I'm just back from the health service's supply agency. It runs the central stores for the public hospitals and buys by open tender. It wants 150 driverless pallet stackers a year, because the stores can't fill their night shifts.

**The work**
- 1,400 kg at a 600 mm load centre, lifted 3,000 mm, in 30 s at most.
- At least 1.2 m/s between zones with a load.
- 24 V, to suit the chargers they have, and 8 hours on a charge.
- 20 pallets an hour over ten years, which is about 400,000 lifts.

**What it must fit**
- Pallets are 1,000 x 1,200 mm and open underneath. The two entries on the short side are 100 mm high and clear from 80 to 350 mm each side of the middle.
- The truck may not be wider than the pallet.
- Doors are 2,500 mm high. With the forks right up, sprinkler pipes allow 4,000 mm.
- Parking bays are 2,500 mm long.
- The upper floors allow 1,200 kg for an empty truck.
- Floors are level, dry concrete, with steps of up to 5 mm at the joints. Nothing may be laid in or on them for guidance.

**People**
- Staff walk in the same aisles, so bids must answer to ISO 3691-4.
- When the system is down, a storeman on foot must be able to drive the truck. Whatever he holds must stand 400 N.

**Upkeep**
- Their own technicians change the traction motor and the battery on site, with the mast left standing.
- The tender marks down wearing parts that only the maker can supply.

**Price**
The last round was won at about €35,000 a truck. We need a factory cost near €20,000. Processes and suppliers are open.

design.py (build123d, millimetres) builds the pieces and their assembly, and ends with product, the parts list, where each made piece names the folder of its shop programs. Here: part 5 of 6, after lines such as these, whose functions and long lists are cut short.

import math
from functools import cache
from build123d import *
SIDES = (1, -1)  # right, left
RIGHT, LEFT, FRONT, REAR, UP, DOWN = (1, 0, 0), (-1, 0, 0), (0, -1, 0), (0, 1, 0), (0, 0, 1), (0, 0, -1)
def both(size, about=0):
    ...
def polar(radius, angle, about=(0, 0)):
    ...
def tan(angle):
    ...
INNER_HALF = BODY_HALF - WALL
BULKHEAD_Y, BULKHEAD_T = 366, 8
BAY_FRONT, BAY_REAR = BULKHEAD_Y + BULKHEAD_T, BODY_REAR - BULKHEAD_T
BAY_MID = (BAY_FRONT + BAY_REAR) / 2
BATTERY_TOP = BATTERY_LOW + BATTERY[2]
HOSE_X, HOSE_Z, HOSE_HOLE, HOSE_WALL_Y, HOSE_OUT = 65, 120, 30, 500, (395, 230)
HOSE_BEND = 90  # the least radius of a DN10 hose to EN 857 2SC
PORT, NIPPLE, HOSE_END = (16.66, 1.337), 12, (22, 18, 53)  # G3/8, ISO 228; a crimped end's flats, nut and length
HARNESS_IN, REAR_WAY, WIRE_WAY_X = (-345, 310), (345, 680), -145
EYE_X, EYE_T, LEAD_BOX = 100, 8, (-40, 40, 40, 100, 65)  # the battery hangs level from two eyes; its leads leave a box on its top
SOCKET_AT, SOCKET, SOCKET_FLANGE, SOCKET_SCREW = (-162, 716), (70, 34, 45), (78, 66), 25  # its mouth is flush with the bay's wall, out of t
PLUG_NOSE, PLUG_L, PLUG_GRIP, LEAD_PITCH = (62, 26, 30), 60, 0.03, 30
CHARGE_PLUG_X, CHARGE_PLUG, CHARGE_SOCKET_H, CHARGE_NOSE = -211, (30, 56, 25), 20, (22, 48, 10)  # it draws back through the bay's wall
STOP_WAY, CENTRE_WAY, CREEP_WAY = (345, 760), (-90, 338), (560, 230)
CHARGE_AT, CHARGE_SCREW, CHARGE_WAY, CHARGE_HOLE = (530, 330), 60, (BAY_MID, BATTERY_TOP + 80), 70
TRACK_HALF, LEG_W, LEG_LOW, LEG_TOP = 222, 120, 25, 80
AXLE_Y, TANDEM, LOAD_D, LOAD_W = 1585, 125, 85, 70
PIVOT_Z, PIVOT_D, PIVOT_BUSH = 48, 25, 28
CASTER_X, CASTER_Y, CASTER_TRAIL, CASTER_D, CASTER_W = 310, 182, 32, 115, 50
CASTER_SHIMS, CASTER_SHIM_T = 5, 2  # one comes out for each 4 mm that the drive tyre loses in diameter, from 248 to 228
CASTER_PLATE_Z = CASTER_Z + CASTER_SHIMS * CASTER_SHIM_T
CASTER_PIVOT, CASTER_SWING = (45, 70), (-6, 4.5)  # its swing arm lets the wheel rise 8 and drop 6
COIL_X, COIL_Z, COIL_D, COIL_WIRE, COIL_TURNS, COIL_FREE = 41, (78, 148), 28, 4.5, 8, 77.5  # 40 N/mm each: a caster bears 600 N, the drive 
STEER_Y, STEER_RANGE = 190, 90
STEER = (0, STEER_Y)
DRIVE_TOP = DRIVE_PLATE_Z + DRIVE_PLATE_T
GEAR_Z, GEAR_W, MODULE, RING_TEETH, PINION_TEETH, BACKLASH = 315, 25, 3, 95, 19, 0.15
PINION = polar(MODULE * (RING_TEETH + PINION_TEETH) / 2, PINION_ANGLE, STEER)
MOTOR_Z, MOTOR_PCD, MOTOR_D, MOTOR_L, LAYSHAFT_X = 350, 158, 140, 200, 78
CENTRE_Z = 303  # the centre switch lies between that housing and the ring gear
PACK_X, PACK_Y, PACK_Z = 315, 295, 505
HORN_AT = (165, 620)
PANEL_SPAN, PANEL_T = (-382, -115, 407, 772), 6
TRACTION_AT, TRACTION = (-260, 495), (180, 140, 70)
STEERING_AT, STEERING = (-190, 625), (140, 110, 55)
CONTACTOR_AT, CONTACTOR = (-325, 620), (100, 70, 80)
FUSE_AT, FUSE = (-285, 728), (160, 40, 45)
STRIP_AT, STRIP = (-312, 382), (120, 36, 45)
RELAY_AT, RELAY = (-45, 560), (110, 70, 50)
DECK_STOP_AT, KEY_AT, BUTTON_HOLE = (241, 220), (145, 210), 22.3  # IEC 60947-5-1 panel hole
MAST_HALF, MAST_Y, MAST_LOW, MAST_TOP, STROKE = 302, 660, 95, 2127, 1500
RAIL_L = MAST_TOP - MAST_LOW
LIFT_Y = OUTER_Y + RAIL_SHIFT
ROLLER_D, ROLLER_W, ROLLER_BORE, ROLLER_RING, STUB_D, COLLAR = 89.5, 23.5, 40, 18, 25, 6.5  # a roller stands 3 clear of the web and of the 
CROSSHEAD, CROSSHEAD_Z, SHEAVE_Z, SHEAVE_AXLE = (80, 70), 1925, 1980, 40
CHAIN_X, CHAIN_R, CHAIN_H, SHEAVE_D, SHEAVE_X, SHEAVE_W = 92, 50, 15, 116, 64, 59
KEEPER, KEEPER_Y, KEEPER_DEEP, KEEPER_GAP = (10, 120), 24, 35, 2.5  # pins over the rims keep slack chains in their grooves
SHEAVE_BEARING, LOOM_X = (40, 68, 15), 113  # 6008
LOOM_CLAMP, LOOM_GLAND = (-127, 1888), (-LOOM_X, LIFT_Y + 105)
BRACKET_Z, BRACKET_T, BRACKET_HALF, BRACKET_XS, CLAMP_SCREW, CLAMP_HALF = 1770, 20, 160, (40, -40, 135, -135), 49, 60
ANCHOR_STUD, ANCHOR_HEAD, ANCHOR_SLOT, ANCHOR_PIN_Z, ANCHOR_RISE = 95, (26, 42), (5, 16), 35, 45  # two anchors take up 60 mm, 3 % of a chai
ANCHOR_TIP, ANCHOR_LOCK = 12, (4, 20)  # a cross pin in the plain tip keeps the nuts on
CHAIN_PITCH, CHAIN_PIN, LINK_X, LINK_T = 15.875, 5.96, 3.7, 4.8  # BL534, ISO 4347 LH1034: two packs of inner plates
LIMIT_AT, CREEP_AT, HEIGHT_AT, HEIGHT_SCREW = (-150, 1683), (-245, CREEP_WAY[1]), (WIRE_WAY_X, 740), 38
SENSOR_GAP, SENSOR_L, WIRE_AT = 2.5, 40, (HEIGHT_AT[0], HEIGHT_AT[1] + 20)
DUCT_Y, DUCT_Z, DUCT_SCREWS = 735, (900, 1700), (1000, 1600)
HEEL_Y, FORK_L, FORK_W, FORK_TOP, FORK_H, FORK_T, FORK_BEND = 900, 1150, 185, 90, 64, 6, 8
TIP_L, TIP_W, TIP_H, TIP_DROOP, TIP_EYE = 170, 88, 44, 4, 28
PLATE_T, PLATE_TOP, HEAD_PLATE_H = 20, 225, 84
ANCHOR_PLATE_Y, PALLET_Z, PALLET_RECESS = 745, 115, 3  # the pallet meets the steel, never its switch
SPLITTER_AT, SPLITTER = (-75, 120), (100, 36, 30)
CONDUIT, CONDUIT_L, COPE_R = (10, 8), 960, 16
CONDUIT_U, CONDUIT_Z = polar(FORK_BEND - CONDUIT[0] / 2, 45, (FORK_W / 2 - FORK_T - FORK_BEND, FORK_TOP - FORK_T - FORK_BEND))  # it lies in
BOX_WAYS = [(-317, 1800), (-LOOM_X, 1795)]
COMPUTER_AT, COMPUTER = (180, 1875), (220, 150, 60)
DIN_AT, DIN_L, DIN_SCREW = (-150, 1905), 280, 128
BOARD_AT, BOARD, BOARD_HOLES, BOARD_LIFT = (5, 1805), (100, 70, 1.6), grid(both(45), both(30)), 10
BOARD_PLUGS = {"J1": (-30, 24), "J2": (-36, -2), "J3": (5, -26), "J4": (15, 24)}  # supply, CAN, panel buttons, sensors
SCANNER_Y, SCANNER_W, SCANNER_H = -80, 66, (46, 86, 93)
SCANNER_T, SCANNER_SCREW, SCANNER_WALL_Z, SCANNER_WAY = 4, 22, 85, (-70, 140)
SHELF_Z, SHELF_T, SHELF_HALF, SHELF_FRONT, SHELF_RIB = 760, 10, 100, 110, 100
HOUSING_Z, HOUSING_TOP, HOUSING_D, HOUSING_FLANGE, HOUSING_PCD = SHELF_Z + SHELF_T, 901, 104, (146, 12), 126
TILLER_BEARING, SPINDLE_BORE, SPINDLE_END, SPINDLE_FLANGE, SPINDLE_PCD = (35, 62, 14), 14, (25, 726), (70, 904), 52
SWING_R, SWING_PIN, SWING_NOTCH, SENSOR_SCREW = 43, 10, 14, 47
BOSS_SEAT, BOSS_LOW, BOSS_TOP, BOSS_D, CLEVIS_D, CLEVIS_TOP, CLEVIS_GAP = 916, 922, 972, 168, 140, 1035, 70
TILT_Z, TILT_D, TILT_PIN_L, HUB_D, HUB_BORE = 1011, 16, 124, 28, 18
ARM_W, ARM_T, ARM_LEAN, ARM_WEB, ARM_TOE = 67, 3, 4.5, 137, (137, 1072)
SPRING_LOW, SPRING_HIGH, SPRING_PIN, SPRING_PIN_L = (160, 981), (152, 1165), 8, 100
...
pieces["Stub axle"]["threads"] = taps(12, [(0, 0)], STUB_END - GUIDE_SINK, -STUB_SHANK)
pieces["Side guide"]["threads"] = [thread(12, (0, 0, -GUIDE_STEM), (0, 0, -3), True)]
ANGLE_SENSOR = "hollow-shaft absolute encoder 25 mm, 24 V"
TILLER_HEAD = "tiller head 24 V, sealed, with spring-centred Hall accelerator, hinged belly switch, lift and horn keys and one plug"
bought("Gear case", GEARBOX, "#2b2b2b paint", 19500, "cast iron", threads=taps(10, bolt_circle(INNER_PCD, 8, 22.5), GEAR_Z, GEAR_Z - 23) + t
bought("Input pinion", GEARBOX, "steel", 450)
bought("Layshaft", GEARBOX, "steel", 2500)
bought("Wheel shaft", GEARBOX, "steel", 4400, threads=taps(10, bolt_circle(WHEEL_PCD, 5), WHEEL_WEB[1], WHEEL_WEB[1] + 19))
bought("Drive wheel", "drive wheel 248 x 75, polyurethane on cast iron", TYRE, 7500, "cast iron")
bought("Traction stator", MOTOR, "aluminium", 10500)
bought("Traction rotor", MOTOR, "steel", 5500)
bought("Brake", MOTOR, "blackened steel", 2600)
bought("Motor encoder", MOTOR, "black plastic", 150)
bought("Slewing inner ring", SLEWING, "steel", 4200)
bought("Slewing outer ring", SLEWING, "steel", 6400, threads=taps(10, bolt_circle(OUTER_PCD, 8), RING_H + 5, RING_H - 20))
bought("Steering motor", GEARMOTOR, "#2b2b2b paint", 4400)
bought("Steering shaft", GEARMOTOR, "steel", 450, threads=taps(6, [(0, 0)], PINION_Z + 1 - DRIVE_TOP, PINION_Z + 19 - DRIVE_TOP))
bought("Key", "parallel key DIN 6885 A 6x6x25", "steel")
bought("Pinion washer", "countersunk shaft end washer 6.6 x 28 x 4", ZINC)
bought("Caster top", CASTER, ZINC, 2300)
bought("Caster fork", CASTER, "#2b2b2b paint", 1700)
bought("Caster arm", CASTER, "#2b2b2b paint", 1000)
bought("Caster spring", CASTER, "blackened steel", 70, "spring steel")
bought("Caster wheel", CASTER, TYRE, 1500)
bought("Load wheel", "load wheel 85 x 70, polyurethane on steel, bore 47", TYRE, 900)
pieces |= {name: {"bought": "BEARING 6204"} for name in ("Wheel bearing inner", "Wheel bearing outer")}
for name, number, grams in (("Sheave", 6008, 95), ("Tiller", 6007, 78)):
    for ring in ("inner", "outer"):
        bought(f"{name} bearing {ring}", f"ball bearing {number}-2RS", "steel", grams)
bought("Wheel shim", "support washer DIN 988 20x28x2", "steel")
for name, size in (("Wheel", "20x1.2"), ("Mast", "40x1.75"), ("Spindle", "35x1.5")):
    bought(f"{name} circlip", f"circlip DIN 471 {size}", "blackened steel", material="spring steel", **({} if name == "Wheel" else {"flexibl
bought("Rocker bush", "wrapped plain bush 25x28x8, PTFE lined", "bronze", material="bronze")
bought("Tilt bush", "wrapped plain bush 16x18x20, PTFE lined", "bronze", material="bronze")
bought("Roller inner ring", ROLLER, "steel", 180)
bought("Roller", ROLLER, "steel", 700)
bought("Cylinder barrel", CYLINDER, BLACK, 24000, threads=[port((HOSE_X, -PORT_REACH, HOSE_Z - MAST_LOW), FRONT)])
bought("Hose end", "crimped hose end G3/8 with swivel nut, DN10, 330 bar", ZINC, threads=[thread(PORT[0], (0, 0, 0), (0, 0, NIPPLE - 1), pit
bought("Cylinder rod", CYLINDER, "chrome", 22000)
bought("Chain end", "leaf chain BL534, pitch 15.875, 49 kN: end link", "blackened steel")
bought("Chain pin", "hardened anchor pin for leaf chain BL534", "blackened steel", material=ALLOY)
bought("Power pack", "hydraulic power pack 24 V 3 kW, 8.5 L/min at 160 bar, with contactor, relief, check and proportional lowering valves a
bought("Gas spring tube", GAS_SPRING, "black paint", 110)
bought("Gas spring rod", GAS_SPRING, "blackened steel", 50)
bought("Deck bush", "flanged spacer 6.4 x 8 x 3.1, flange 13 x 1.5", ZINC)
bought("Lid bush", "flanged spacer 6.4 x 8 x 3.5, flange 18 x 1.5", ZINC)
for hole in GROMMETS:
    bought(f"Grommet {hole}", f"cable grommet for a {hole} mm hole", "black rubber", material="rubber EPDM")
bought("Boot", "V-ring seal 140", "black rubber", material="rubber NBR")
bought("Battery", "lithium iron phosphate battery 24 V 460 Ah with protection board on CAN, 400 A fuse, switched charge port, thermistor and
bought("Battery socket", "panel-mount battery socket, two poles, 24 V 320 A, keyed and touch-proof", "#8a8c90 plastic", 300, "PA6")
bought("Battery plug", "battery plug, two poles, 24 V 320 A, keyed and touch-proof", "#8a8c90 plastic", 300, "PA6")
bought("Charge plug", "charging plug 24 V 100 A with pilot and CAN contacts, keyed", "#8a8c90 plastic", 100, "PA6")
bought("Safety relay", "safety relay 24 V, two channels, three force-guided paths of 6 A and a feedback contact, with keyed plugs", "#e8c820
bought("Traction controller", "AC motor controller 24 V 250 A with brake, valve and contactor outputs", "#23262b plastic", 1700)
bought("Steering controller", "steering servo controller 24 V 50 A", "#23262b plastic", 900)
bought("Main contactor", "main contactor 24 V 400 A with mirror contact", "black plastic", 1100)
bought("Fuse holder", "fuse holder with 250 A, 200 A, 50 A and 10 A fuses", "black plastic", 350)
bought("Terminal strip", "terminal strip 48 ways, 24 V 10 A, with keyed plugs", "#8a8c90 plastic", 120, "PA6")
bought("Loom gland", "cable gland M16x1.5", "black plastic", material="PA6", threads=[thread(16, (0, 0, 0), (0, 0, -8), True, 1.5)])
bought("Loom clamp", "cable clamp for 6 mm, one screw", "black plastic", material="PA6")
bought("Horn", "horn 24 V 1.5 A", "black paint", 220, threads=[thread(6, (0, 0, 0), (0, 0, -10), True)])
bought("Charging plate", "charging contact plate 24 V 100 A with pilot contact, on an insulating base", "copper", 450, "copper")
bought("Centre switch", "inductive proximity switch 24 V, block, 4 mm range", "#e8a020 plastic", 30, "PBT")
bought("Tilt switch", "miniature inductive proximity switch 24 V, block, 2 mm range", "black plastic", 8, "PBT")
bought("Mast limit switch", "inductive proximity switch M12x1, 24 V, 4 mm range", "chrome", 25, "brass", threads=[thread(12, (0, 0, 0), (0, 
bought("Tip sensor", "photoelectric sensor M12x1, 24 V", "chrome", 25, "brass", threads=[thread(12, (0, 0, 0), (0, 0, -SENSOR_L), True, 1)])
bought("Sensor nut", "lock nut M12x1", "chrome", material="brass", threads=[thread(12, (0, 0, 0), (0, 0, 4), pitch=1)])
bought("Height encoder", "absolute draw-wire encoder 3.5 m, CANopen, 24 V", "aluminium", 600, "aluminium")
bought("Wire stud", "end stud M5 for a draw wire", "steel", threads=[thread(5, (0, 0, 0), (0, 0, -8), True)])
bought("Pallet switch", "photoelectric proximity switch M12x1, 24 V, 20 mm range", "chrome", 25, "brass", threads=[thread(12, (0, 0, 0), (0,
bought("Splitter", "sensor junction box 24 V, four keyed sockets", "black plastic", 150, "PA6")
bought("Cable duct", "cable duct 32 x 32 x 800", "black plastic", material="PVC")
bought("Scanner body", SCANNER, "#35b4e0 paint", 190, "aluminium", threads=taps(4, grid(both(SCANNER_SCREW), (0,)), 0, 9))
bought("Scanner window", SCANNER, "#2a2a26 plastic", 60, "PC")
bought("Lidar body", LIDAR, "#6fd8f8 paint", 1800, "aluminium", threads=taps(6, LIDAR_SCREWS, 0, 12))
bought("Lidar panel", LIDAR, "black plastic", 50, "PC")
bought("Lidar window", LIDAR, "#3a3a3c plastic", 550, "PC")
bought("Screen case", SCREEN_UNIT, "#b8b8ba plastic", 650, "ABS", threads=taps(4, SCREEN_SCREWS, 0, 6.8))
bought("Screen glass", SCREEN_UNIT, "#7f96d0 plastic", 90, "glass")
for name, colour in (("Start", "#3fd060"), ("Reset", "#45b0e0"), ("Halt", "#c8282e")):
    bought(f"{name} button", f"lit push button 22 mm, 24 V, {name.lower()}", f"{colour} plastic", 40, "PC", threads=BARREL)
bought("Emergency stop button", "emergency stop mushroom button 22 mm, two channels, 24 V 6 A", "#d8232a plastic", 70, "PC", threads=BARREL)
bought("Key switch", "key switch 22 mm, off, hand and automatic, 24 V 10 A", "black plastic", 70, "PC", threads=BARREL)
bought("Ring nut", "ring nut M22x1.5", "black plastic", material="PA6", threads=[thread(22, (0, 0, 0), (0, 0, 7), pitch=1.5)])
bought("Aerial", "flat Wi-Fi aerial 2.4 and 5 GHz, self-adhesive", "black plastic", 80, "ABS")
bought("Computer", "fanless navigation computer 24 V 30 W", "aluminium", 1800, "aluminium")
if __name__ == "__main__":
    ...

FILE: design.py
    bought("DIN rail", "top-hat rail EN 60715 35 x 7.5 x 280", ZINC)
    bought("Terminal block", "terminal block 48 ways, 24 V 10 A, with keyed plugs and DIN rail clip", "#8a8c90 plastic", 150, "PA6")
    bought("Safety controller", "programmable safety controller 24 V with speed and steering angle monitors, two channels, CAN and DIN rail clip", "#e8c820 plastic", 300, "PA6")
    bought("Converter", "buck-boost DC converter 24 V 120 W, common 0 V, with DIN rail clip", "aluminium", 550, "aluminium")
    bought("Radio", "Wi-Fi client and Ethernet switch 24 V 6 W, with DIN rail clip", "#50555c paint", 400, "aluminium")
    bought("Standoff", "hexagon standoff M3 x 10, male-female", "brass", material="brass", threads=[thread(3, (0, 0, 0), (0, 0, -4), True), thread(3, (0, 0, BOARD_LIFT), (0, 0, BOARD_LIFT - 7))])
    bought("Tiller sensor", ANGLE_SENSOR, "aluminium", 220, "aluminium")
    bought("Sensor hub", ANGLE_SENSOR, "steel", 90, threads=[thread(4, (0, -18, SPINDLE_END[1] - SHELF_Z + 6), (0, -SPINDLE_END[0] / 2, SPINDLE_END[1] - SHELF_Z + 6))])
    bought("Head front", TILLER_HEAD, DARK, 380, "PA6-GF30", threads=taps(4, HEAD_SCREWS, -HEAD_PLATE[0] / 2, -HEAD_PLATE[0] / 2 - 10.5))
    bought("Head back", TILLER_HEAD, DARK, 650, "PA6-GF30")
    bought("Accelerator shaft", TILLER_HEAD, "steel", 120)
    for name, finish, grams in (("Right throttle", "#f0641e", 25), ("Left throttle", "#f0641e", 25), ("Belly button", "#d8232a", 45), ("Horn key", "#4a1a18", 12), ("Lift key", "black", 12)):
        bought(name, TILLER_HEAD, f"{finish} plastic", grams, "ABS")
    bought("Wave spring", "wave spring washer 52 x 61 x 0.7, free height 4.2, 300 N at 2", "steel", material="spring steel", flexible=True)
    pieces |= {name: {"bought": size} for name, size in (("Anchor nut", "ISO4032 M16"), ("Chain clip", "DIN6799 5"), ("Spring pin clip", "DIN6799 6"), ("Guard washer", "ISO7089 M6"))}
    for name, size, length in (("Swing pin", SWING_PIN, 30), ("Swing stop", SWING_PIN, 40), ("Lower spring pin", SPRING_PIN, SPRING_PIN_L)):
        bought(name, f"hardened dowel pin ISO 8734 {size}x{length}", "steel", material="bearing steel 100Cr6")
    bought("Upper spring pin", f"grooved clevis pin with head, {SPRING_PIN} mm, grip {ARM_W}", ZINC)
    for name, (size, length) in (("Chain keeper", KEEPER), ("Anchor lock pin", ANCHOR_LOCK)):
        bought(name, f"slotted spring pin ISO 8752 {size}x{length}", "blackened steel", material="spring steel")
    bought("Weld nut", "hexagon weld nut DIN 929 M8", BLACK, material=S235, threads=[thread(8, (0, 0, 0), (0, 0, 6.5))])

    def each(name, *numbers):
        """Copies by name: one number is a count, several are the copies' own."""
        return [f"{name}-{k}" for k in (numbers if len(numbers) > 1 else range(1, numbers[0] + 1))]

    def first(*names):
        return [f"{name}-1" for name in names]

    def fasteners(*names):
        return [copy for name in names for copy in each(name, len(SCREWS[name][3]))]

    def ends(name, k):
        """The two copies of a piece on the k-th axle or side."""
        return each(name, 2 * k - 1, 2 * k)

    def stub_parts(numbers):
        return [copy for name in ("Stub axle", "Roller inner ring", "Mast circlip", "Side guide", "Guide lock screw") for copy in each(name, *numbers)]

    def anchor_parts(numbers):
        return [*(copy for name in ("Chain anchor", "Chain end", "Chain pin", "Chain clip", "Anchor lock pin") for copy in each(name, *numbers)), *(nut for k in numbers for nut in ends("Anchor nut", k))]

    HAND = {1: "right", 2: "left"}
    bodies = {
        "frame": [],
        "steered unit": [*first("Gear case", "Traction stator", "Brake", "Motor encoder", "Ring gear", "Slewing inner ring"), *fasteners("Motor screw", "Gear screw")],
        "drive wheel": [*first("Wheel shaft", "Drive wheel"), *fasteners("Wheel screw")],
        "layshaft": first("Layshaft"),
        "traction rotor": first("Traction rotor", "Input pinion", "Key"),
        "pinion": [*first("Steering shaft", "Pinion", "Pinion washer", "Pinion screw"), "Key-2"],
        "inner mast": [*first("Right inner rail", "Left inner rail", "Crown plate", "Crosshead", "Sheave axle", "Cylinder rod"), *each("Mast bar", 3), *each("Stop block", 3, 4), *stub_parts((1, 2, 3, 4)),
                       *each("Mast circlip", 9, 10), *each("Sheave spacer", 2), *each("Sheave bearing inner", 4), *each("Chain keeper", 4), *fasteners("Crown screw", "Rod set screw")],
        "carriage": [*first("Carriage plate", "Head plate", "Anchor plate", "Hoop", "Pallet switch", "Splitter", "Loom gland", "Wire stud"), *each("Carriage cheek", 2), *each("Heel rib", 4), *each("Heel wing", 2), *each("Fork", 2), *each("Fork tip", 2), *each("Fork bar", 4), *each("Tip sensor", 2), *each("Sensor nut", 3),
                     *each("Fork conduit", 2), *stub_parts((5, 6, 7, 8)), *anchor_parts((3, 4)), *fasteners("Splitter screw")],
        "tiller boss": [*first("Tiller spindle", "Spindle circlip", "Sensor hub", "Tiller boss", "Boot", "Swing pin", "Tilt pin", "Lower spring pin", "Tilt switch"), *each("Tiller bearing inner", 2),
                        *fasteners("Hub set screw", "Boss screw", "Pin set screw", "Tilt switch screw")],
        "tiller": [*first("Tiller arm", "Arm hub", "Tiller cam", "Arm back", "Upper spring pin", "Spring pin clip", "Head spine", "Head front", "Head back"),
                   *(copy for name in ("Tilt bush", "Horn key", "Lift key") for copy in each(name, 2)), *fasteners("Head screw")],
        "gas spring tube": first("Gas spring tube"),
        "gas spring rod": first("Gas spring rod"),
        "throttle": first("Accelerator shaft", "Right throttle", "Left throttle"),
        "belly button": first("Belly button"),
    }

    def hinge(name, on_body, moves, at, axis, **more):
        return {"name": name, "type": "hinge", "on": on_body, "moves": moves, "at": list(at), "axis": list(axis), **more}

    def slide(*words, **more):
        return {**hinge(*words, **more), "type": "slide"}

    joints = [
        hinge("steering", "frame", "steered unit", (*STEER, GEAR_Z + GEAR_W + 20), UP, range=[-STEER_RANGE, STEER_RANGE]),
        hinge("steering pinion", "frame", "pinion", (*PINION, DRIVE_TOP), UP),
        hinge("drive wheel", "steered unit", "drive wheel", (*STEER, AXLE_Z), RIGHT),
        hinge("layshaft", "steered unit", "layshaft", (LAYSHAFT_X, STEER_Y, 230), UP),
        hinge("traction rotor", "steered unit", "traction rotor", (*STEER, MOTOR_Z), UP),
        slide("mast lift", "frame", "inner mast", (0, LIFT_Y, CROSSHEAD_Z), UP, range=[0, STROKE]),
        slide("fork lift", "inner mast", "carriage", (0, LIFT_Y, PLATE_TOP), UP, range=[0, STROKE]),
        hinge("tiller swing", "frame", "tiller boss", (*STEER, HOUSING_TOP), UP, range=[-90, 90], holds_by=first("Friction washer", "Tiller spindle")),
        hinge("tiller tilt", "tiller boss", "tiller", (*STEER, TILT_Z), RIGHT, range=[0, TILT_RANGE], holds_by="hand"),  # let go, the gas spring stands it up
        hinge("gas spring foot", "tiller boss", "gas spring tube", (0, *SPRING_LOW), RIGHT),
        slide("gas spring", "gas spring tube", "gas spring rod", (0, *SPRING_LOW), ON_GAS.z_axis.direction, range=[-62, 8]),
        hinge("throttle", "tiller", "throttle", HEAD.from_local_coords((0, THROTTLE_AT, 0)), RIGHT, range=[-30, 30], holds_by=first("Head back", "Accelerator shaft")),  # the unit's own spring centres it
        hinge("belly button", "tiller", "belly button", (ON_BELLY * Pos(0, *BELLY_PIN)).position, ON_BELLY.x_axis.direction, range=[0, BELLY_SWING], holds_by=first("Head front", "Belly button")),  # the unit's own springs return it
    ]
    stops = [
        {"joint": "mast lift", "at": 0, "between": first("Right inner rail", "Mast foot")},
        {"joint": "mast lift", "at": STROKE, "between": first("Cylinder rod", "Cylinder barrel")},
        {"joint": "tiller swing", "at": 90, "between": first("Swing pin", "Swing stop")},
        {"joint": "tiller swing", "at": -90, "between": ["Swing pin-1", "Swing stop-2"]},
        {"joint": "tiller tilt", "at": 0, "between": first("Tiller arm", "Tiller boss")},
        {"joint": "tiller tilt", "at": TILT_RANGE, "between": first("Tiller arm", "Tiller boss")},
        {"joint": "belly button", "at": BELLY_SWING, "between": first("Belly button", "Head back")},
        {"joint": "belly button", "at": 0, "between": first("Belly button", "Head front")},
    ]
    rolling, springs = [["drive wheel", "Drive wheel-1"]], []
    for k, hand in HAND.items():
        side, axles = SIDES[k - 1], (2 * k - 1, 2 * k)
        bodies[f"{hand} caster"], bodies[f"{hand} caster arm"], bodies[f"{hand} caster wheel"] = [f"Caster fork-{k}", *ends("Caster spring", k)], [f"Caster arm-{k}"], [f"Caster wheel-{k}"]
        bodies[f"{hand} sheave"] = [f"Sheave-{k}", *ends("Sheave bearing outer", k)]
        bodies[f"{hand} rocker"] = [*(copy for name in ("Rocker", "Rocker bush", "Load axle", "Wheel spacer") for copy in ends(name, k)),
                                    *(copy for name in ("Wheel bearing inner", "Wheel shim", "Wheel circlip") for axle in axles for copy in ends(name, axle))]
        joints += [
            hinge(f"{hand} caster swivel", "frame", f"{hand} caster", (side * CASTER_X, CASTER_Y, CASTER_HEAD - 10), UP),
            hinge(f"{hand} caster arm", f"{hand} caster", f"{hand} caster arm", (CASTERS[k - 1] * Pos(0, *CASTER_PIVOT)).position, RIGHT, range=list(CASTER_SWING), holds_by="load"),
            hinge(f"{hand} caster wheel", f"{hand} caster arm", f"{hand} caster wheel", (side * CASTER_X, CASTER_Y - CASTER_TRAIL, CASTER_D / 2), RIGHT),
            hinge(f"{hand} rocker", "frame", f"{hand} rocker", (side * TRACK_HALF, AXLE_Y, PIVOT_Z), RIGHT, range=[-round(ROCKER_RANGE, 1), round(ROCKER_RANGE, 1)], holds_by="load"),  # the floor sets its angle
            hinge(f"{hand} sheave", "inner mast", f"{hand} sheave", (side * CHAIN_X, LIFT_Y, SHEAVE_Z), RIGHT),
        ]
        stops += [{"joint": f"{hand} caster arm", "at": swing, "between": [f"Caster arm-{k}", f"Caster fork-{k}"]} for swing in CASTER_SWING]
        springs += [{"copy": f"Caster spring-{n}", "from": [f"{hand} caster arm", list(coils[n - 1])], "to": [f"{hand} caster", [coils[n - 1].X, coils[n - 1].Y, COIL_Z[1]]]} for n in axles]
        rolling.append([f"{hand} caster wheel", f"Caster wheel-{k}"])
        for axle in axles:
            bodies[f"load wheel {axle}"] = [f"Load wheel-{axle}", *ends("Wheel bearing outer", axle)]
            joints.append(hinge(f"load wheel {axle}", f"{hand} rocker", f"load wheel {axle}", LOAD_AXLES[axle - 1], RIGHT))
            rolling.append([f"load wheel {axle}", f"Load wheel-{axle}"])
    for k, stub in enumerate(STUBS, 1):
        bodies[f"roller {k}"] = [f"Roller-{k}"]
        joints.append(hinge(f"roller {k}", "inner mast" if k <= len(MAST_STUBS) else "carriage", f"roller {k}", (stub * level(COLLAR + ROLLER_RING / 2)).position, RIGHT))

    def joined(how, piece, *others):
        return [[piece, other, how] for other in others]

    # MIG fillet welds on plate, a full butt weld at the cross bar, TIG on the 2 mm covers, projection welds at the nuts.
    # The forks' heels have full-penetration welds, crack tested: first each bar from both sides, dressed flush; then the channel over them, its root sealed from below through the plate's notch.
    joins = [
        *joined("weld", "Cross bar-1", *each("Leg", 2)),
        *joined("weld", "Rear bulkhead-1", *each("Leg", 2), *each("Mast pad", 4), *each("Bay wall", 2), *each("Lid rib", 2), *first("Right panel", "Left panel", "Bay floor")),
        *joined("weld", "Front bulkhead-1", *each("Leg", 2), *each("Bay wall", 2), *each("Caster plate", 2), *each("Drive gusset", 2), *each("Drive bearer", 2), *each("Shelf rib", 2), *each("Button rib", 2), *each("Lid rib", 2), *first("Right panel", "Left panel", "Bay floor", "Tiller shelf", "Skirt")),
        *joined("weld", "Skirt-1", *each("Caster plate", 2), *each("Drive gusset", 2)),
        *joined("weld", "Tiller shelf-1", *each("Shelf rib", 2)),
        ["Bumper-1", "Bumper floor-1", "weld"], ["Stop plate-1", "Stop box-1", "weld"],
        *joined("weld", "Front cover-1", "Cover rim-1", *each("Cover tab", 2), *each("Cover ear", 4)),
        *joined("weld", "Cover rim-1", *each("Cover lug", 2)),
        *(join for rail in first("Right outer rail", "Left outer rail") for join in joined("weld", rail, *first("Mast foot", "Mast tie", "Upper tie", "Top tie"))),
        *joined("weld", "Cross plate-1", *each("Cross pad", 2), "Anchor stop-1"),
        *joined("weld", "Anchor bracket-1", *each("Anchor gusset", 4)),
        *joined("weld", "Right inner rail-1", *each("Mast bar", 3), *each("Stub axle", 1, 2), "Stop block-3"),
        *joined("weld", "Left inner rail-1", *each("Mast bar", 3), *each("Stub axle", 3, 4), "Stop block-4"),
        *joined("weld", "Crown plate-1", *each("Mast bar", 2, 3)),
        *joined("weld", "Carriage plate-1", *each("Carriage cheek", 2), *each("Fork", 2), *each("Fork bar", 4), *each("Heel rib", 4), *each("Heel wing", 2), *first("Anchor plate", "Hoop")),
        *joined("weld", "Anchor plate-1", *each("Heel rib", 2, 3)),
        ["Head plate-1", "Hoop-1", "weld"], ["Heel wing-1", "Heel rib-1", "weld"], ["Heel wing-2", "Heel rib-4", "weld"], ["Arm hub-1", "Tiller cam-1", "weld"],
        *joined("weld", "Box shell-1", *each("Box side", 2), *each("Box post", 2), "Back ledge-1"),
        *joined("weld", "Tiller arm-1", *first("Arm hub", "Arm back", "Head spine")),
        *joined("glue", "Box shell-1", *each("Aerial", 2)),
        *joined("clamp", "DIN rail-1", *first(*DIN_MODULES)),
        *joined("press", "Tiller housing-1", *each("Tiller bearing outer", 2), *each("Swing stop", 2)),
        ["Tiller spindle-1", "Tiller bearing inner-2", "press"],
        *([f"Load axle-{(k + 1) // 2}", f"Wheel circlip-{k}", "snap"] for k in range(1, 9)),
        *joined("press", "Tiller boss-1", *first("Boot", "Swing pin", "Lower spring pin")),
        *joined("press", "Arm hub-1", *each("Tilt bush", 2)),
        *joined("press", "Crosshead-1", *each("Chain keeper", 4)),
        *([wall, f"Grommet {hole}-{k}", "press"] for hole, rows in GROMMETS.items() for k, (wall, _, _) in enumerate(rows, 1)),
        ["Upper spring pin-1", "Spring pin clip-1", "snap"],
        ["Battery socket-1", "Battery plug-1", "press"], ["Battery-1", "Charge plug-1", "press"],
    ]
    for k, hand in HAND.items():
        joins += [
            *joined("weld", f"{hand.title()} outer rail-1", *ends("Guard pad", k), f"Cross pad-{k}"),
            *joined("weld", f"Leg-{k}", *ends("Leg cheek", k), f"Bay wall-{k}"),
            *joined("weld", f"Bay wall-{k}", *ends("Ledge", k), "Bay floor-1"),
            *joined("weld", f"Drive gusset-{k}", f"Caster plate-{k}", f"Steering stop-{k}", f"Drive bearer-{k}"),
            *joined("weld", f"Carriage cheek-{k}", *ends("Stub axle", k + 2), f"Heel wing-{k}", *first("Anchor plate", "Head plate")),
            *joined("weld", f"Fork-{k}", *ends("Fork bar", k), f"Fork tip-{k}", f"Fork conduit-{k}"),
            *joined("weld", f"Box side-{k}", f"Floor ledge-{k}", "Back ledge-1"),
            *joined("weld", f"Box post-{k}", *ends("Weld nut", k)),
            *joined("press", f"Sheave-{k}", *ends("Sheave bearing outer", k)),
        ]
    for k in range(1, 5):
        joins += [*joined("press", f"Load wheel-{k}", *ends("Wheel bearing outer", k)), [f"Rocker-{k}", f"Rocker bush-{k}", "press"], [f"Chain anchor-{k}", f"Anchor lock pin-{k}", "press"]]
        joins += [[f"Chain pin-{k}", f"Chain clip-{k}", "snap"], [f"Chain pin-{k}", f"Chain end-{k}", "linked"]]  # the chain's last link swings on the pin

    def put(names, way=None, travel=60, **more):
        step = {"put": [names] if isinstance(names, str) else names, **more}
        return [{**step, "from": list(way), "travel": travel} if way else step]

    def group(name, steps, way=None, travel=60, **more):
        return [{"group": name, "steps": steps}, *put(f"@{name}", way, travel, **more)]

    DEEP = {"Plate screw": 400, "Head screw": 75}  # those that start further out than their length

    def drive(*names):
        """Screws go in along their axes, those of one direction in one step."""
        steps = []
        for name in names:
            ways = {}
            for copy, seat in zip(fasteners(name), SCREWS[name][3]):
                ways.setdefault(tuple(round(v, 5) + 0.0 for v in seat.z_axis.direction), []).append(copy)
            steps += [step for way, some in ways.items() for step in put(some, way, DEEP.get(name, SCREWS[name][2] + 2))]
        return steps

    def push_in(*walls):
        """The grommets of those walls."""
        return [step for hole, rows in GROMMETS.items() for k, (wall, _, way) in enumerate(rows, 1) if wall.startswith(walls) for step in put(f"Grommet {hole}-{k}", way, 10)]

    def sides(right, left, travel=60):
        return put(right, RIGHT, travel) + put(left, LEFT, travel)

    def rings(name, k):
        return [f"{name} inner-{k}", f"{name} outer-{k}"]

    def rollers(k):
        """The two rollers of one rail or cheek, their circlips and their side guides."""
        way, back = (RIGHT, LEFT) if k % 2 else (LEFT, RIGHT)
        steps = [step for n in (2 * k - 1, 2 * k) for step in put([f"Roller inner ring-{n}", f"Roller-{n}"], way, 30)]
        return steps + put(ends("Mast circlip", k), way, 10) + put(ends("Side guide", k), way, 30) + put(ends("Guide lock screw", k), back, 25)

    def anchor(k):
        steps = put(f"Chain anchor-{k}") + put(f"Chain end-{k}", UP, 30) + put(f"Chain pin-{k}", RIGHT, 32) + put(f"Chain clip-{k}", UP, 10) + put(f"Anchor nut-{2 * k - 1}", DOWN, 70)
        return group(f"anchor {k}", steps, UP, 52) + put(f"Anchor nut-{2 * k}", DOWN, 32) + put(f"Anchor lock pin-{k}", RIGHT, 18)

    def bogie(k):
        def wheel(n):
            steps = put(f"Load wheel-{n}") + put(rings("Wheel bearing", 2 * n), LEFT, 20) + put(f"Wheel spacer-{n}", RIGHT, 60) + put(rings("Wheel bearing", 2 * n - 1), RIGHT, 20)
            return group(f"load wheel {n}", steps + put(f"Load axle-{n}", RIGHT, 100) + sides(*ends("Wheel shim", n), 20), RIGHT, 20)

        def plate(n):
            return put(f"Rocker-{n}") + put(f"Rocker bush-{n}", RIGHT, 12)

        axles = (2 * k - 1, 2 * k)
        steps = plate(2 * k) + wheel(axles[0]) + wheel(axles[1]) + group(f"rocker plate {k}", plate(2 * k - 1), RIGHT, 20)
        steps += sides([f"Wheel circlip-{2 * n - 1}" for n in axles], [f"Wheel circlip-{2 * n}" for n in axles], 8)
        return group(f"bogie {k}", steps, UP, 90) + put(f"Rocker pin-{k}", (SIDES[k - 1], 0, 0), 145)

    def fork(k):
        return put(ends("Fork bar", k), REAR) + group(f"fork {k}", put(f"Fork-{k}") + put(f"Fork conduit-{k}", DOWN, 70) + put(f"Fork tip-{k}", REAR), path=[[0, 0, 60], [0, 60, 0]])

    def caster(k):
        unit = [*(f"Caster {part}-{k}" for part in ("top", "fork", "arm", "wheel")), *ends("Caster spring", k)]
        shims = [step for n in range(CASTER_SHIMS) for step in put(f"Caster shim-{(k - 1) * CASTER_SHIMS + n + 1}", UP, 10)]
        return group(f"caster {k}", put(unit) + shims, DOWN, CASTER_PLATE_Z)

    def sheave(k):
        out = (SIDES[k - 1], 0, 0)
        steps = put(f"Sheave-{k}") + put(rings("Sheave bearing", 2 * k - 1), (-out[0], 0, 0), 20) + put(rings("Sheave bearing", 2 * k), out, 20)
        return put(f"Sheave spacer-{k}", out, 95) + group(f"sheave {k}", steps, out) + put(f"Mast circlip-{8 + k}", out, 10)

    chassis = [
        *put("Cross bar-1"), *sides(*each("Leg", 2)), *put(each("Leg cheek", 4), UP), *put("Rear bulkhead-1", UP), *put(each("Mast pad", 4), FRONT, 30), *put(each("Bay wall", 2), FRONT, 280),
        *put("Bay floor-1", FRONT, 280), *put(each("Ledge", 4), UP, 200), *put("Front bulkhead-1", FRONT), *put(each("Caster plate", 2), FRONT), *put(each("Drive gusset", 2), UP), *put(each("Steering stop", 2), UP, 100),
        *put("Skirt-1", FRONT, 380), *put(each("Drive bearer", 2), UP), *put(each("Shelf rib", 2), FRONT), *put("Tiller shelf-1", FRONT), *sides("Right panel-1", "Left panel-1"), *put(each("Button rib", 2), FRONT), *put(each("Lid rib", 2), UP),
    ]
    outer_mast = put("Mast foot-1") + put(first("Right outer rail", "Left outer rail"), UP) + put([*first("Mast tie", "Upper tie"), *each("Guard pad", 4), *each("Cross pad", 2)], FRONT) + put("Cross plate-1", FRONT) + put("Anchor stop-1", REAR) + put("Top tie-1", FRONT, 130)
    carriage = [
        *put("Carriage plate-1"), *put(each("Carriage cheek", 2), FRONT), *put(first("Anchor plate", "Head plate"), FRONT, 200), *put(each("Heel wing", 2), UP), *put(each("Heel rib", 4), DOWN, 190), *put("Hoop-1", UP, 480), *fork(1), *fork(2), *sides(ends("Stub axle", 3), ends("Stub axle", 4), 20),
        *rollers(3), *rollers(4), *anchor(3), *anchor(4), *put("Loom gland-1", UP, 10), *put("Wire stud-1", DOWN, 10), *put("Pallet switch-1", FRONT, 20), *put("Sensor nut-3", FRONT, 26), *put("Splitter-1", FRONT, 30), *drive("Splitter screw"), *put(each("Tip sensor", 2), TIPS[0].y_axis.direction, 45),
        *put(each("Sensor nut", 2), path=[list(TIPS[0].y_axis.direction * -38), [0, 0, -60]]),
    ]
    inner_mast = [
        *put("Right inner rail-1"), *put(each("Mast bar", 3), LEFT), *put("Left inner rail-1", LEFT), *put("Crown plate-1", UP), *put(each("Stop block", 3, 4), UP, 100), *sides(ends("Stub axle", 1), ends("Stub axle", 2), 20),
        *rollers(1), *rollers(2), *group("crosshead", put("Crosshead-1") + put("Sheave axle-1", RIGHT, 180) + sheave(1) + sheave(2) + sides(each("Chain keeper", 1, 3), each("Chain keeper", 2, 4), 40), REAR, 130), *drive("Crown screw"), *group("carriage", carriage, DOWN, 520),
    ]
    drive_unit = [
        *put(first("Gear case", "Input pinion", "Layshaft", "Wheel shaft")), *put("Drive wheel-1", LEFT, 100), *drive("Wheel screw"), *put("Ring gear-1", UP), *put(first("Slewing inner ring", "Slewing outer ring"), UP), *drive("Gear screw"),
    ]
    traction_motor = put(first("Traction stator", "Traction rotor", "Brake", "Motor encoder")) + put("Key-1", RIGHT, 10)
    tiller_post = [
        *put("Tiller housing-1"), *put(each("Swing stop", 2), UP, 30), *put(rings("Tiller bearing", 1), DOWN, 20), *put(rings("Tiller bearing", 2), UP, 20), *put("Wave spring-1", UP, 10), *put("Friction washer-1", UP, 10), *put("Tiller spindle-1", UP, 190), *put("Spindle circlip-1", DOWN, 50),
    ]
    tiller_head = [*first("Head front", "Head back", "Accelerator shaft", "Right throttle", "Left throttle", "Belly button"), *each("Horn key", 2), *each("Lift key", 2)]
    tiller = [
        *put("Tiller arm-1"), *put("Tiller cam-1", REAR), *put("Arm hub-1", RIGHT, 75), *put("Head spine-1", HEAD.y_dir, 50), *put("Arm back-1", REAR), *sides(*each("Tilt bush", 2), 25),
        *put(first("Gas spring tube", "Gas spring rod"), -ON_GAS.z_axis.direction, 220), *put("Upper spring pin-1", RIGHT, 75), *put("Spring pin clip-1", UP, 12), *put(tiller_head, HEAD.y_dir, HEAD_PLATE[2] + 5), *drive("Head screw"),
    ]
    electronics = [
        *put("Mounting plate-1"), *put(first("Computer", "DIN rail"), FRONT), *drive("Computer screw", "Rail screw"), *(step for name in reversed(DIN_MODULES) for step in put(f"{name}-1", LEFT, DIN_L)),
        *put(each("Standoff", 4), FRONT, 10), *put("Interface board-1", FRONT), *drive("Board screw"),
    ]
    face = BOX_FACE.z_dir
    control_box = [
        *put("Box shell-1"), *(step for k in HAND for step in group(f"box post {k}", put(f"Box post-{k}") + put(ends("Weld nut", k), FRONT), REAR)), *sides(*each("Box side", 2)),
        *put(each("Floor ledge", 2), DOWN), *put("Back ledge-1", DOWN), *put(each("Aerial", 2), DOWN, 30), *push_in("Box shell"),
        *put(first("Screen case", "Screen glass"), face), *put(fasteners("Screen screw"), path=[list(-face * 70), [0, 0, -250]]), *put(first("Start button", "Reset button", "Halt button"), face), *put(each("Ring nut", 3), -face, 45),
        *put("Lidar doubler-1", path=[[0, 0, -25], [0, 60, 0], [0, 0, -230]]), *put(each("Lidar foot", 3), UP), *put(first("Lidar body", "Lidar panel", "Lidar window"), UP), *drive("Lidar screw"),
        *group("electronics", electronics, path=[[0, -25, 0], [0, 0, -240]]), *drive("Mounting screw"),
    ]
    controllers = put("Controller plate-1") + put(first("Traction controller", "Steering controller", "Main contactor", "Fuse holder", "Battery socket"), FRONT) + drive("Controller screw")
    stop_box = put("Stop plate-1") + put("Stop box-1", RIGHT) + put("Emergency stop button-1", RIGHT) + put("Ring nut-4", LEFT, 80) + push_in("Stop box")

    deck = put("Deck-1") + put(["Emergency stop button-2", "Key switch-1"], UP) + put(each("Ring nut", 5, 6), DOWN, 70)
    # Each weldment is coated before anything is fitted to it, and chains, hose and cables go in before the covers; these have no step
    order = [
        *chassis, *put("Drive plate-1", FRONT, 380), *drive("Drive plate screw"), *push_in("Front bulkhead", "Rear bulkhead", "Bay wall", "Skirt", "Drive plate"), *bogie(1), *bogie(2), *drive("Rocker set screw"),
        *caster(1), *caster(2), *drive("Caster screw"),
        *put("Centre switch-1", FRONT, 30), *drive("Centre switch screw"), *put("Terminal strip-1", FRONT), *drive("Strip screw"),
        *group("tiller post", tiller_post, UP), *drive("Housing screw"), *put(first("Tiller sensor", "Sensor hub"), DOWN, 40), *drive("Sensor screw", "Hub set screw"),
        *group("drive unit", drive_unit, DOWN, 400), *drive("Slewing screw"),
        *group("controllers", controllers, FRONT, 30), *drive("Plate screw"), *put("Safety relay-1", FRONT, 30), *drive("Relay screw"),
        *group("steering gearmotor", put(first("Steering motor", "Steering shaft")) + put("Key-2", ON_PINION.x_axis.direction, 10), UP, 90), *drive("Gearmotor screw"),
        *put("Pinion-1", DOWN, 35), *put("Pinion washer-1", DOWN, 10), *drive("Pinion screw"),
        *group("outer mast", outer_mast, UP), *drive("Mast bolt"), *put(first("Cylinder barrel", "Cylinder rod"), REAR, 100), *drive("Cylinder screw"), *put("Hose end-1", FRONT, 130), *put("Height encoder-1", UP), *drive("Encoder screw"),
        *group("inner mast", inner_mast, UP, RAIL_L + 80), *drive("Rod set screw"), *put(each("Stop block", 2), UP), *drive("Stop screw"),
        *group("anchor bracket", put("Anchor bracket-1") + put(each("Anchor gusset", 4), UP) + anchor(1) + anchor(2), path=[[0, 0, -260], [0, -120, 0]]), *drive("Bracket screw"), *put("Cylinder clamp-1", REAR), *drive("Clamp screw"),
        *put("Mast limit switch-1", FRONT, 38), *put("Sensor nut-4", FRONT, 18), *put("Mast limit switch-2", path=[[0, -40, 0], [100, 0, 0]]), *put("Sensor nut-5", path=[[0, -18, 0], [100, 0, 0]]),
        *put("Loom clamp-1", REAR, 30), *drive("Loom screw"),
        *put("Power pack-1", path=[[0, -60, 0], [20, 0, 0], [0, 0, 40], [0, -330, 0]]), *drive("Pack screw"), *put("Hose end-2", DOWN, 15), *put("Horn-1", FRONT, 15),
        *group("traction motor", traction_motor, path=[[0, 0, 102], [0, -400, 0]]), *put(fasteners("Motor screw"), path=[[0, 0, 300], [0, -400, 0]]),  # it comes out the same way, with only the front cover off
        *put("Charging plate-1", LEFT, 20), *drive("Charger screw"), *put("Battery-1", UP, 800), *drive("Battery screw"), *put("Charge plug-1", UP, 15), *put("Battery plug-1", REAR, 35),
        *group("deck", deck, UP, 150), *put(each("Deck bush", 3), UP, 10), *drive("Deck screw"),
        *group("boss", put("Tiller boss-1") + put(first("Boot", "Swing pin"), DOWN, 25) + put("Tilt switch-1", UP, 70) + drive("Tilt switch screw"), UP, 30), *drive("Boss screw"),
        *group("tiller", tiller, UP, 80), *put("Tilt pin-1", RIGHT, 135), *put("Lower spring pin-1", LEFT, 120), *drive("Pin set screw"),
        *group("control box", control_box, FRONT), *drive("Box screw"), *put("Box floor-1", DOWN), *drive("Floor screw"), *put("Cable duct-1", LEFT), *drive("Duct screw"), *group("stop box", stop_box, RIGHT), *drive("Stop plate screw"),
        *put("Guard-1", FRONT, 20), *put(each("Guard washer", 4), FRONT, 10), *drive("Guard screw"),
        *group("scanner", put("Scanner bracket-1") + put(first("Scanner body", "Scanner window"), UP) + drive("Scanner screw"), FRONT), *drive("Scanner bracket screw"),
        *group("bumper", put("Bumper-1") + put("Bumper floor-1", DOWN), FRONT, 330), *drive("Bumper screw"),
        *group("front cover", put("Front cover-1") + put(["Cover rim-1", *each("Cover tab", 2)], REAR, 320) + put(each("Cover lug", 2), DOWN) + put(each("Cover ear", 4), REAR), FRONT, 380), *drive("Cover screw", "Ear screw"),
        *put("Battery lid-1", UP), *put(each("Lid bush", 2), LID_SEAT.z_dir, 10), *drive("Lid screw"),
    ]

    def run(d, *corners, finish="black rubber", bend=None):
        """A cable along corners, each bent to 3.3 diameters or to the radius given; a body's name holds for the corners after it."""
        body, stations = "frame", []
        for corner in corners:
            if isinstance(corner, str):
                body = corner
            else:
                stations.append((body, Vector(corner)))
        ways = [(b - a).normalized() for (_, a), (_, b) in zip(stations, stations[1:])]
        through = [(*stations[0], ways[0])]
        for (body, at), before, after in zip(stations[1:], ways, ways[1:]):
            reach = (bend or 3.3 * d) * tan(before.get_angle(after) / 2)
            through += [(body, at - before * reach, before), (body, at + after * reach, after)] if reach > 0.5 else [(body, at, after)]
        through.append((*stations[-1], ways[-1]))
        return {"d": d, "finish": finish, "through": [[body, [round(v, 2) for v in at], [round(v, 4) for v in way]] for body, at, way in through]}

    def over_sheave(x, start, end):
        """Stations of a chain or cable from the outer mast, over a sheave, down to the carriage."""
        return [["frame", [x, LIFT_Y - CHAIN_R, start], list(UP)], ["inner mast", [x, LIFT_Y - CHAIN_R, SHEAVE_Z], list(UP)], ["inner mast", [x, LIFT_Y, SHEAVE_Z + CHAIN_R], list(REAR)],
                ["inner mast", [x, LIFT_Y + CHAIN_R, SHEAVE_Z], list(DOWN)], ["carriage", [x, LIFT_Y + CHAIN_R, end], list(DOWN)]]

    def terminal(at, size, x, reach, plate=PANEL_T):
        """A place on a controller's terminal block, and the corner in front of it."""
        place = Vector(at[0] + x, BULKHEAD_Y - plate - size[2], at[1] + size[1] / 2 - 17)
        return [place, place + Vector(FRONT) * reach]

    def traction(x, reach=45):
        return terminal(TRACTION_AT, TRACTION, x, reach)

    def steering(x, reach=45):
        return terminal(STEERING_AT, STEERING, x, reach)

    def contactor(x, reach=45):
        return terminal(CONTACTOR_AT, CONTACTOR, x, reach)

    def fuse(x, reach=45):
        return terminal(FUSE_AT, FUSE, x, reach)

    def strip(x, reach=45):
        return terminal(STRIP_AT, STRIP, x, reach, 0)

    def relay(x, reach=32):
        return terminal(RELAY_AT, RELAY, x, reach, 0)

    def socket(frame, place, reach):
        """A place on a unit that faces the front, and the corner ahead of it."""
        at = (frame * Pos(*place)).position
        return [at, at + Vector(FRONT) * reach]

    def module(name, x=0, reach=45):
        place, _, height = DIN_MODULES[name]
        return socket(ON_MOUNT, (DIN_AT[0] + place + x, DIN_AT[1] - 39, height - 25), reach)

    def computer(x, reach=45):
        return socket(ON_MOUNT, (COMPUTER_AT[0] + x, COMPUTER_AT[1] - COMPUTER[1] / 2 + 17, COMPUTER[2]), reach)

    def plug(k, reach=50):
        return socket(ON_MOUNT, (*moved([BOARD_PLUGS[k]], BOARD_AT)[0], BOARD_LIFT + BOARD[2]), reach)

    def splitter(x, reach=30):
        return socket(ON_SPLITTER, (x, SPLITTER[1] / 2 - 17, SPLITTER[2]), reach)

    def spiral(x, y, top, radius, turns, pitch):
        """Stations of an upright coil of cable on the carriage."""
        return [["carriage", [*(round(v, 2) for v in polar(radius, 180 - 90 * k, (x, y))), top - pitch * k / 4], [*(round(v, 4) for v in polar(1, 90 - 90 * k)), round(-pitch / 2 / math.pi / radius, 4)]] for k in range(4 * turns + 1)]

    def device(k, reach=25):
        return [(PANEL_DEVICES[k][0] * level(-depth)).position for depth in (42, 42 + reach)]

    def in_head(*places):
        return [HEAD.from_local_coords(place) for place in places]

    RED, GREY, ORANGE = "red rubber", "grey rubber", "orange rubber"
    LINK_TOP = ANCHOR_RISE + ANCHOR_PIN_Z + 2 * CHAIN_PITCH + 7
    PUMP_Y, MOTOR_STUD_Z, PLUG_Z = PACK_Y - 100, MOTOR_TOP - 15, BATTERY_TOP + CHARGE_SOCKET_H + CHARGE_PLUG[2]
    (MINUS_X, PLUS_X), LEAD_Z, SOCKET_Y = both(LEAD_PITCH / 2, SOCKET_AT[0]), SOCKET_AT[1], BULKHEAD_Y - PANEL_T - SOCKET[2]
    MINUS_Y, PLUS_Y = both(-LEAD_PITCH / 2, BAY_MID + sum(LEAD_BOX[2:4]) / 2)
    ram_end, pack_end = ((end * level(HOSE_END[2])).position for end in HOSE_ENDS)
    limit_end, creep_end = ((sensor * level(-SENSOR_L)).position for sensor in BARREL_SENSORS)
    loom_in = run(6, *module("Terminal block", 22, 90), (-LOOM_X, 470, 1795), (-LOOM_X, 640, 1795), (-LOOM_X, LIFT_Y - CHAIN_R, 1815), (-LOOM_X, LIFT_Y - CHAIN_R, 1850), finish=GREY)
    loom_out = run(6, "carriage", (*LOOM_GLAND, 262), (*LOOM_GLAND, 185), (-LOOM_X, 800, 150), *splitter(-20, 50)[::-1])

    # Power rail, 24 V, 260 A while it lifts and drives and 460 A peak, in 50 mm2: battery with its 400 A fuse, plug and socket, 400 A main contactor, fuse holder. From there, each on its own fuse:
    # traction controller (250 A, 35 mm2), pump (200 A fuse for 160 A, 35 mm2) and steering controller (50 A, 10 mm2).
    # Control rail, 24 V 10 A, from the contactor's battery side: 10 A fuse, terminal strip, key switch and back, then both controllers and, up the mast harness to the terminal block,
    # the safety controller and the converter.
    # Regulated rail, 24 V 5 A, of which 90 W are taken: from the converter to computer, radio, interface board (3.3 V 1 A on board, and the mast's and forks' sensors) and terminal block;
    # from there to lidar and screen, and by harness and strip to the scanner.
    # All rails, signals and the CAN share one 0 V: the battery's minus stud on the traction controller, by strip and harness to the terminal block. Neither pole is on the chassis.
    # CAN, by strip, harness and terminal block: computer, interface board, safety controller, traction and steering controllers, height encoder and battery.
    # Traction controller: the motor's three phases and encoder, the tiller's head and tilt switch, the horn and, each through a path of the safety relay, brake, lowering valve and pump contactor.
    # The motor's leads cross over the steering axis to its far side, so that they are longest straight ahead and slacken toward either lock.
    # Steering controller: its motor and encoder, the tiller's angle sensor, and the centre switch by the strip.
    # Safety controller, by strip, harness and terminal block: both stop buttons, the scanner and the steering encoder in two channels, centre switch, key switch, tilt switch, motor encoder, both mast switches,
    # the tip sensors and the feedback contacts of contactor and relay; the reset button by a lead of its own. Its outputs: main contactor, safety relay in two channels, enables of drive and pump, the scanner's field.
    #   A stop button, an overspeed or a ramp that isn't kept drops contactor and relay: brake, lowering valve and pump lose their supply whatever the traction controller does. Only the reset button closes them again.
    #   Steering: full speed within 10 degrees of straight ahead, 0.6 m/s to 25 degrees and 0.25 m/s beyond, so that no flank swings out faster than 0.3 m/s. The centre switch checks the encoder at each pass.
    #   Key at automatic: the scanner's field follows speed and steering angle; a person in it gets a ramped stop, and the truck goes on when the field is clear.
    #   Key at hand: the tiller drives at 0.6 m/s at most, and only within DRIVE_TILT. The scanner stays on, with a field of 250 mm round the bumper; the truck stops in 225.
    #   It holds the truck to 0.3 m/s forks first, and whenever the low mast switch doesn't see the inner rail (forks over 360 mm). A tip sensor stops travel, the top switch the pump.
    # Interface board, which reports to the computer: panel buttons, both mast switches, pallet switch, tip sensors and the drive enable.
    # The lowering valve shuts when the height encoder stops falling, so that forks which land leave little slack in the chains.
    # The battery keeps the charging plate dead until the charger answers on the pilot contact.
    cables = [
        *({"d": CHAIN_H, "finish": "blackened steel", "through": over_sheave(x, BRACKET_Z + BRACKET_T + LINK_TOP, PLATE_TOP + LINK_TOP)} for x in both(CHAIN_X)),
        run(16, pack_end, (pack_end.X, pack_end.Y, HOSE_OUT[1]), (HOSE_OUT[0], 430, HOSE_OUT[1]), (335, HOSE_WALL_Y, HOSE_Z), (HOSE_X, HOSE_WALL_Y, HOSE_Z), ram_end, bend=HOSE_BEND),  # pressure hose
        *(run(13, (LEAD_BOX[0], y, LEAD_Z), (x, y, LEAD_Z), (x, BAY_FRONT + PLUG_L, LEAD_Z), finish=finish)
          for x, y, finish in ((PLUS_X, PLUS_Y, RED), (MINUS_X, MINUS_Y, "black rubber"))),  # the battery's own leads; their bend lets the plug draw out and lie on its top
        run(13, (PLUS_X, SOCKET_Y, LEAD_Z), (PLUS_X, 232, LEAD_Z), *contactor(22, 48)[::-1], finish=RED),
        run(13, (MINUS_X, SOCKET_Y, LEAD_Z), (MINUS_X, 218, LEAD_Z), *traction(28, 72)[::-1]),
        run(13, *contactor(-20, 50), *fuse(-50, 85)[::-1], finish=RED),
        run(11, *fuse(25, 60), *traction(48, 38)[::-1], finish=RED),
        run(8, *fuse(0, 40), *steering(-40, 30)[::-1], finish=RED),
        run(8, *steering(-20, 40), *traction(14, 28)[::-1]),
        run(11, *fuse(50, 40), (-95, 275, 735), (-95, 345, 640), (90, 345, 640), (190, 280, 680), (190, 150, 680), (PACK_X - 10, 150, 680), (PACK_X - 10, PUMP_Y, 680), finish=RED),  # pump
        run(11, *traction(36, 40), (-125, 250, 480), (-110, 345, 480), (170, 345, 480), (190, 150, 655), (PACK_X + 10, 150, 655), (PACK_X + 10, PUMP_Y, 655)),
        run(6, *traction(-46, 28), *relay(-16)[::-1], finish=GREY),  # valve and pump coil, to the relay
        run(6, *relay(26), (40, 300, 578), (170, 335, PACK_Z), (190, 150, PACK_Z), (PACK_X - 35, 150, PACK_Z), (PACK_X - 35, BULKHEAD_Y - 190, PACK_Z), finish=GREY),  # valve and pump coil, from the relay
        *(run(9, *traction(y - 10, 100 - y), (y - 250, STEER_Y + y, 680), "steered unit", (77, STEER_Y + y, 680), (77, STEER_Y + y, MOTOR_STUD_Z), finish=ORANGE) for y in (-13, 0, 13)),  # phases, 16 mm2
        run(6, *traction(-36, 32), *relay(-28)[::-1], finish=GREY),  # brake, to the relay
        run(6, *relay(-2), (-110, 285, 692), (-280, 280, 692), (-280, STEER_Y + 30, 680), "steered unit", (45, STEER_Y + 30, 680), (45, STEER_Y + 30, MOTOR_TOP + 45), finish=GREY),  # brake, from the relay
        run(5, *strip(36, 60), (-276, 261, 440), (-110, 285, 500), *relay(12)[::-1], finish=GREY),  # the relay's two coils and feedback contact
        run(5, *traction(-40, 122), (-285, STEER_Y - 22, 682), "steered unit", (10, STEER_Y - 22, 682), (10, STEER_Y - 22, MOTOR_TOP + 69), finish=GREY),  # motor encoder
        run(9, *steering(-5, 60), (-215, 215, 700), (PINION[0] - 65, PINION[1], 700), (*PINION, 700), (*PINION, DRIVE_TOP + 248), finish=ORANGE),  # steering motor and its encoder
        run(4, (0, BULKHEAD_Y - 18, CENTRE_Z + 9), (0, BULKHEAD_Y - 18, 345), (*CENTRE_WAY, 345), (*CENTRE_WAY, 425), (-110, 270, 425), (-306, 251, 425), *strip(6, 70)[::-1], finish=GREY),  # centre switch
        run(6, (PINION[0] - 29, PINION[1], DRIVE_TOP + 234), (-322, PINION[1], DRIVE_TOP + 234), *strip(-10, 196)[::-1], finish=GREY),  # the steering encoder's two safe channels
        run(5, (0, STEER_Y - 39, SHELF_Z - 14), (0, STEER_Y - 65, SHELF_Z - 14), (-130, 125, 740), (-130, 255, 720), *steering(30, 50)[::-1], finish=GREY),  # tiller angle
        run(6, "tiller", *in_head((0, *HEAD_SOCKET), (0, 0, 22)), (14, 182, 1140), (0, 205, 1060), "tiller boss", (0, 211, 1020), (0, 211, 995), (*STEER, 968), (*STEER, 722), "frame", (*STEER, 698), (-120, 195, 712), *traction(-28, 95)[::-1], finish=GREY),  # tiller head
        run(3, "tiller boss", (CAM_X + 4.5, STEER_Y - 2, BOSS_TOP + 6), (0, STEER_Y - 5, BOSS_TOP + 6), (0, STEER_Y - 5, 722), "frame", (0, STEER_Y - 5, 706), (-120, 185, 718), *traction(-32, 105)[::-1], finish=GREY),  # tilt switch
        run(5, (HORN_AT[0], BULKHEAD_Y - 36, HORN_AT[1]), (HORN_AT[0], 305, HORN_AT[1]), (100, 355, 450), (-110, 340, 450), (-150, 255, 450), *traction(-50, 35)[::-1], finish=GREY),
        run(6, *device(4), (160, 100, 750), (-330, 100, 750), *strip(-6, 150)[::-1], finish=GREY),  # both stop buttons
        run(6, *device(5, 30), (130, 90, 740), (-340, 90, 740), *strip(-14, 160)[::-1], finish=GREY),  # key switch
        run(4, *contactor(12, 20), *fuse(-22, 55)[::-1], finish=RED),  # control rail, to its fuse
        run(4, *fuse(-32, 100), (-365, 215, 600), *strip(-22, 90)[::-1], finish=RED),  # control rail, from its fuse
        run(5, *strip(2, 80), *contactor(-4, 39)[::-1], finish=GREY),  # contactor's coil and mirror contact
        run(8, *strip(10, 70), *traction(-24, 40)[::-1], finish=GREY),  # control rail, 0 V, CAN, enables, motor encoder, tilt switch
        run(6, *strip(18, 100), *steering(14, 85)[::-1], finish=GREY),  # control rail, 0 V, CAN, enable, centre switch
        run(6, *device(3, 20), (308, 738, 770), (338, 738, 735), (338, 738, REAR_WAY[1]), (REAR_WAY[0], 680, REAR_WAY[1]), (REAR_WAY[0], 600, REAR_WAY[1]), (STOP_WAY[0], 450, STOP_WAY[1]), (STOP_WAY[0], 330, STOP_WAY[1]), (STOP_WAY[0], DECK_STOP_AT[1], 750), (*DECK_STOP_AT, 750), device(4)[0], finish=GREY),  # side stop button
        run(6, (0, SCANNER_Y + SCANNER_W / 2, SCANNER_WAY[1]), (0, -24, SCANNER_WAY[1]), (SCANNER_WAY[0], -24, SCANNER_WAY[1]), (SCANNER_WAY[0], 30, SCANNER_WAY[1]), (-190, 60, 265), (-300, 90, 265), *strip(-30, 110)[::-1], finish=GREY),  # scanner: regulated rail, two outputs, field inputs
        *(run(d, (-INNER_HALF + 8, CHARGE_AT[0] + y, CHARGE_AT[1]), (-330, CHARGE_AT[0] + y, CHARGE_AT[1]), (-330, BAY_MID + y, BATTERY_TOP + 90), (CHARGE_PLUG_X, BAY_MID + y, BATTERY_TOP + 90), (CHARGE_PLUG_X, BAY_MID + y, PLUG_Z), finish=finish)
          for d, y, finish in ((10, 9, RED), (4, 0, GREY), (10, -9, "black rubber"))),  # charging pair, 25 mm2, and pilot
        run(5, (CHARGE_PLUG_X, BAY_MID - 20, PLUG_Z), (CHARGE_PLUG_X, BAY_MID - 20, BATTERY_TOP + 75), (-310, BAY_MID - 20, BATTERY_TOP + 75), (HARNESS_IN[0], 420, HARNESS_IN[1] + 13), (HARNESS_IN[0], 265, HARNESS_IN[1] + 13), *strip(24, 56)[::-1], finish=GREY),  # battery's CAN
        run(13, *strip(30, 80), (HARNESS_IN[0], 241, HARNESS_IN[1]), (HARNESS_IN[0], 440, HARNESS_IN[1]), (-385, 560, REAR_WAY[1] - 60), (-REAR_WAY[0], 590, REAR_WAY[1]), (-REAR_WAY[0], DUCT_Y, REAR_WAY[1]), (-MAST_HALF - 17, DUCT_Y, 860),
            (-MAST_HALF - 17, DUCT_Y, BOX_WAYS[0][1]), (BOX_WAYS[0][0], 470, BOX_WAYS[0][1]), *module("Terminal block", -20, 90)[::-1], finish=GREY),  # mast harness: control and regulated rails, 0 V, CAN, safety controller's inputs and outputs
        {**loom_in, "through": loom_in["through"][:-1] + over_sheave(-LOOM_X, 1850, 440) + spiral(-LOOM_X, 812, 385, 20, 6, 12) + loom_out["through"]},  # carriage cable; its spring coil follows the chains' wear and slack
        *(run(4, "carriage", *splitter(plug_x, 35), (side * 110, HEEL_Y - 33, CONDUIT_Z), *((x - side * CONDUIT_U, y, CONDUIT_Z) for y in (HEEL_Y - 33, HEEL_Y + CONDUIT_L + 10)), (x, 1960, 58),
              (tip * Pos(0, TIP_L - 0.5 - SENSOR_L, TIP_EYE)).position, finish=GREY) for side, x, tip, plug_x in zip(SIDES, LEGS, TIPS, (8, -8))),  # tip sensors
        run(4, "carriage", (0, HEEL_Y - PALLET_RECESS - SENSOR_L, PALLET_Z), (0, HEEL_Y - 70, PALLET_Z), *splitter(20, 20)[::-1], finish=GREY),  # pallet switch
        run(1.2, (*WIRE_AT, MAST_LOW + 72), "carriage", (*WIRE_AT, PLATE_TOP - PLATE_T - 12), finish="steel"),  # draw wire
        run(5, (WIRE_WAY_X, HEIGHT_AT[1] - 30, HOSE_Z), (WIRE_WAY_X, HOSE_WALL_Y, HOSE_Z), (-330, HOSE_WALL_Y, HOSE_Z), (HARNESS_IN[0] + 12, 420, HARNESS_IN[1]), (HARNESS_IN[0] + 12, 250, HARNESS_IN[1]), *strip(-36, 50)[::-1], finish=GREY),  # height encoder
        run(4, creep_end, (CREEP_AT[0], *CREEP_WAY), (-310, *CREEP_WAY), (HARNESS_IN[0] - 12, 420, HARNESS_IN[1]), (HARNESS_IN[0] - 12, 285, HARNESS_IN[1]), *strip(-26, 36)[::-1], finish=GREY),  # low mast switch
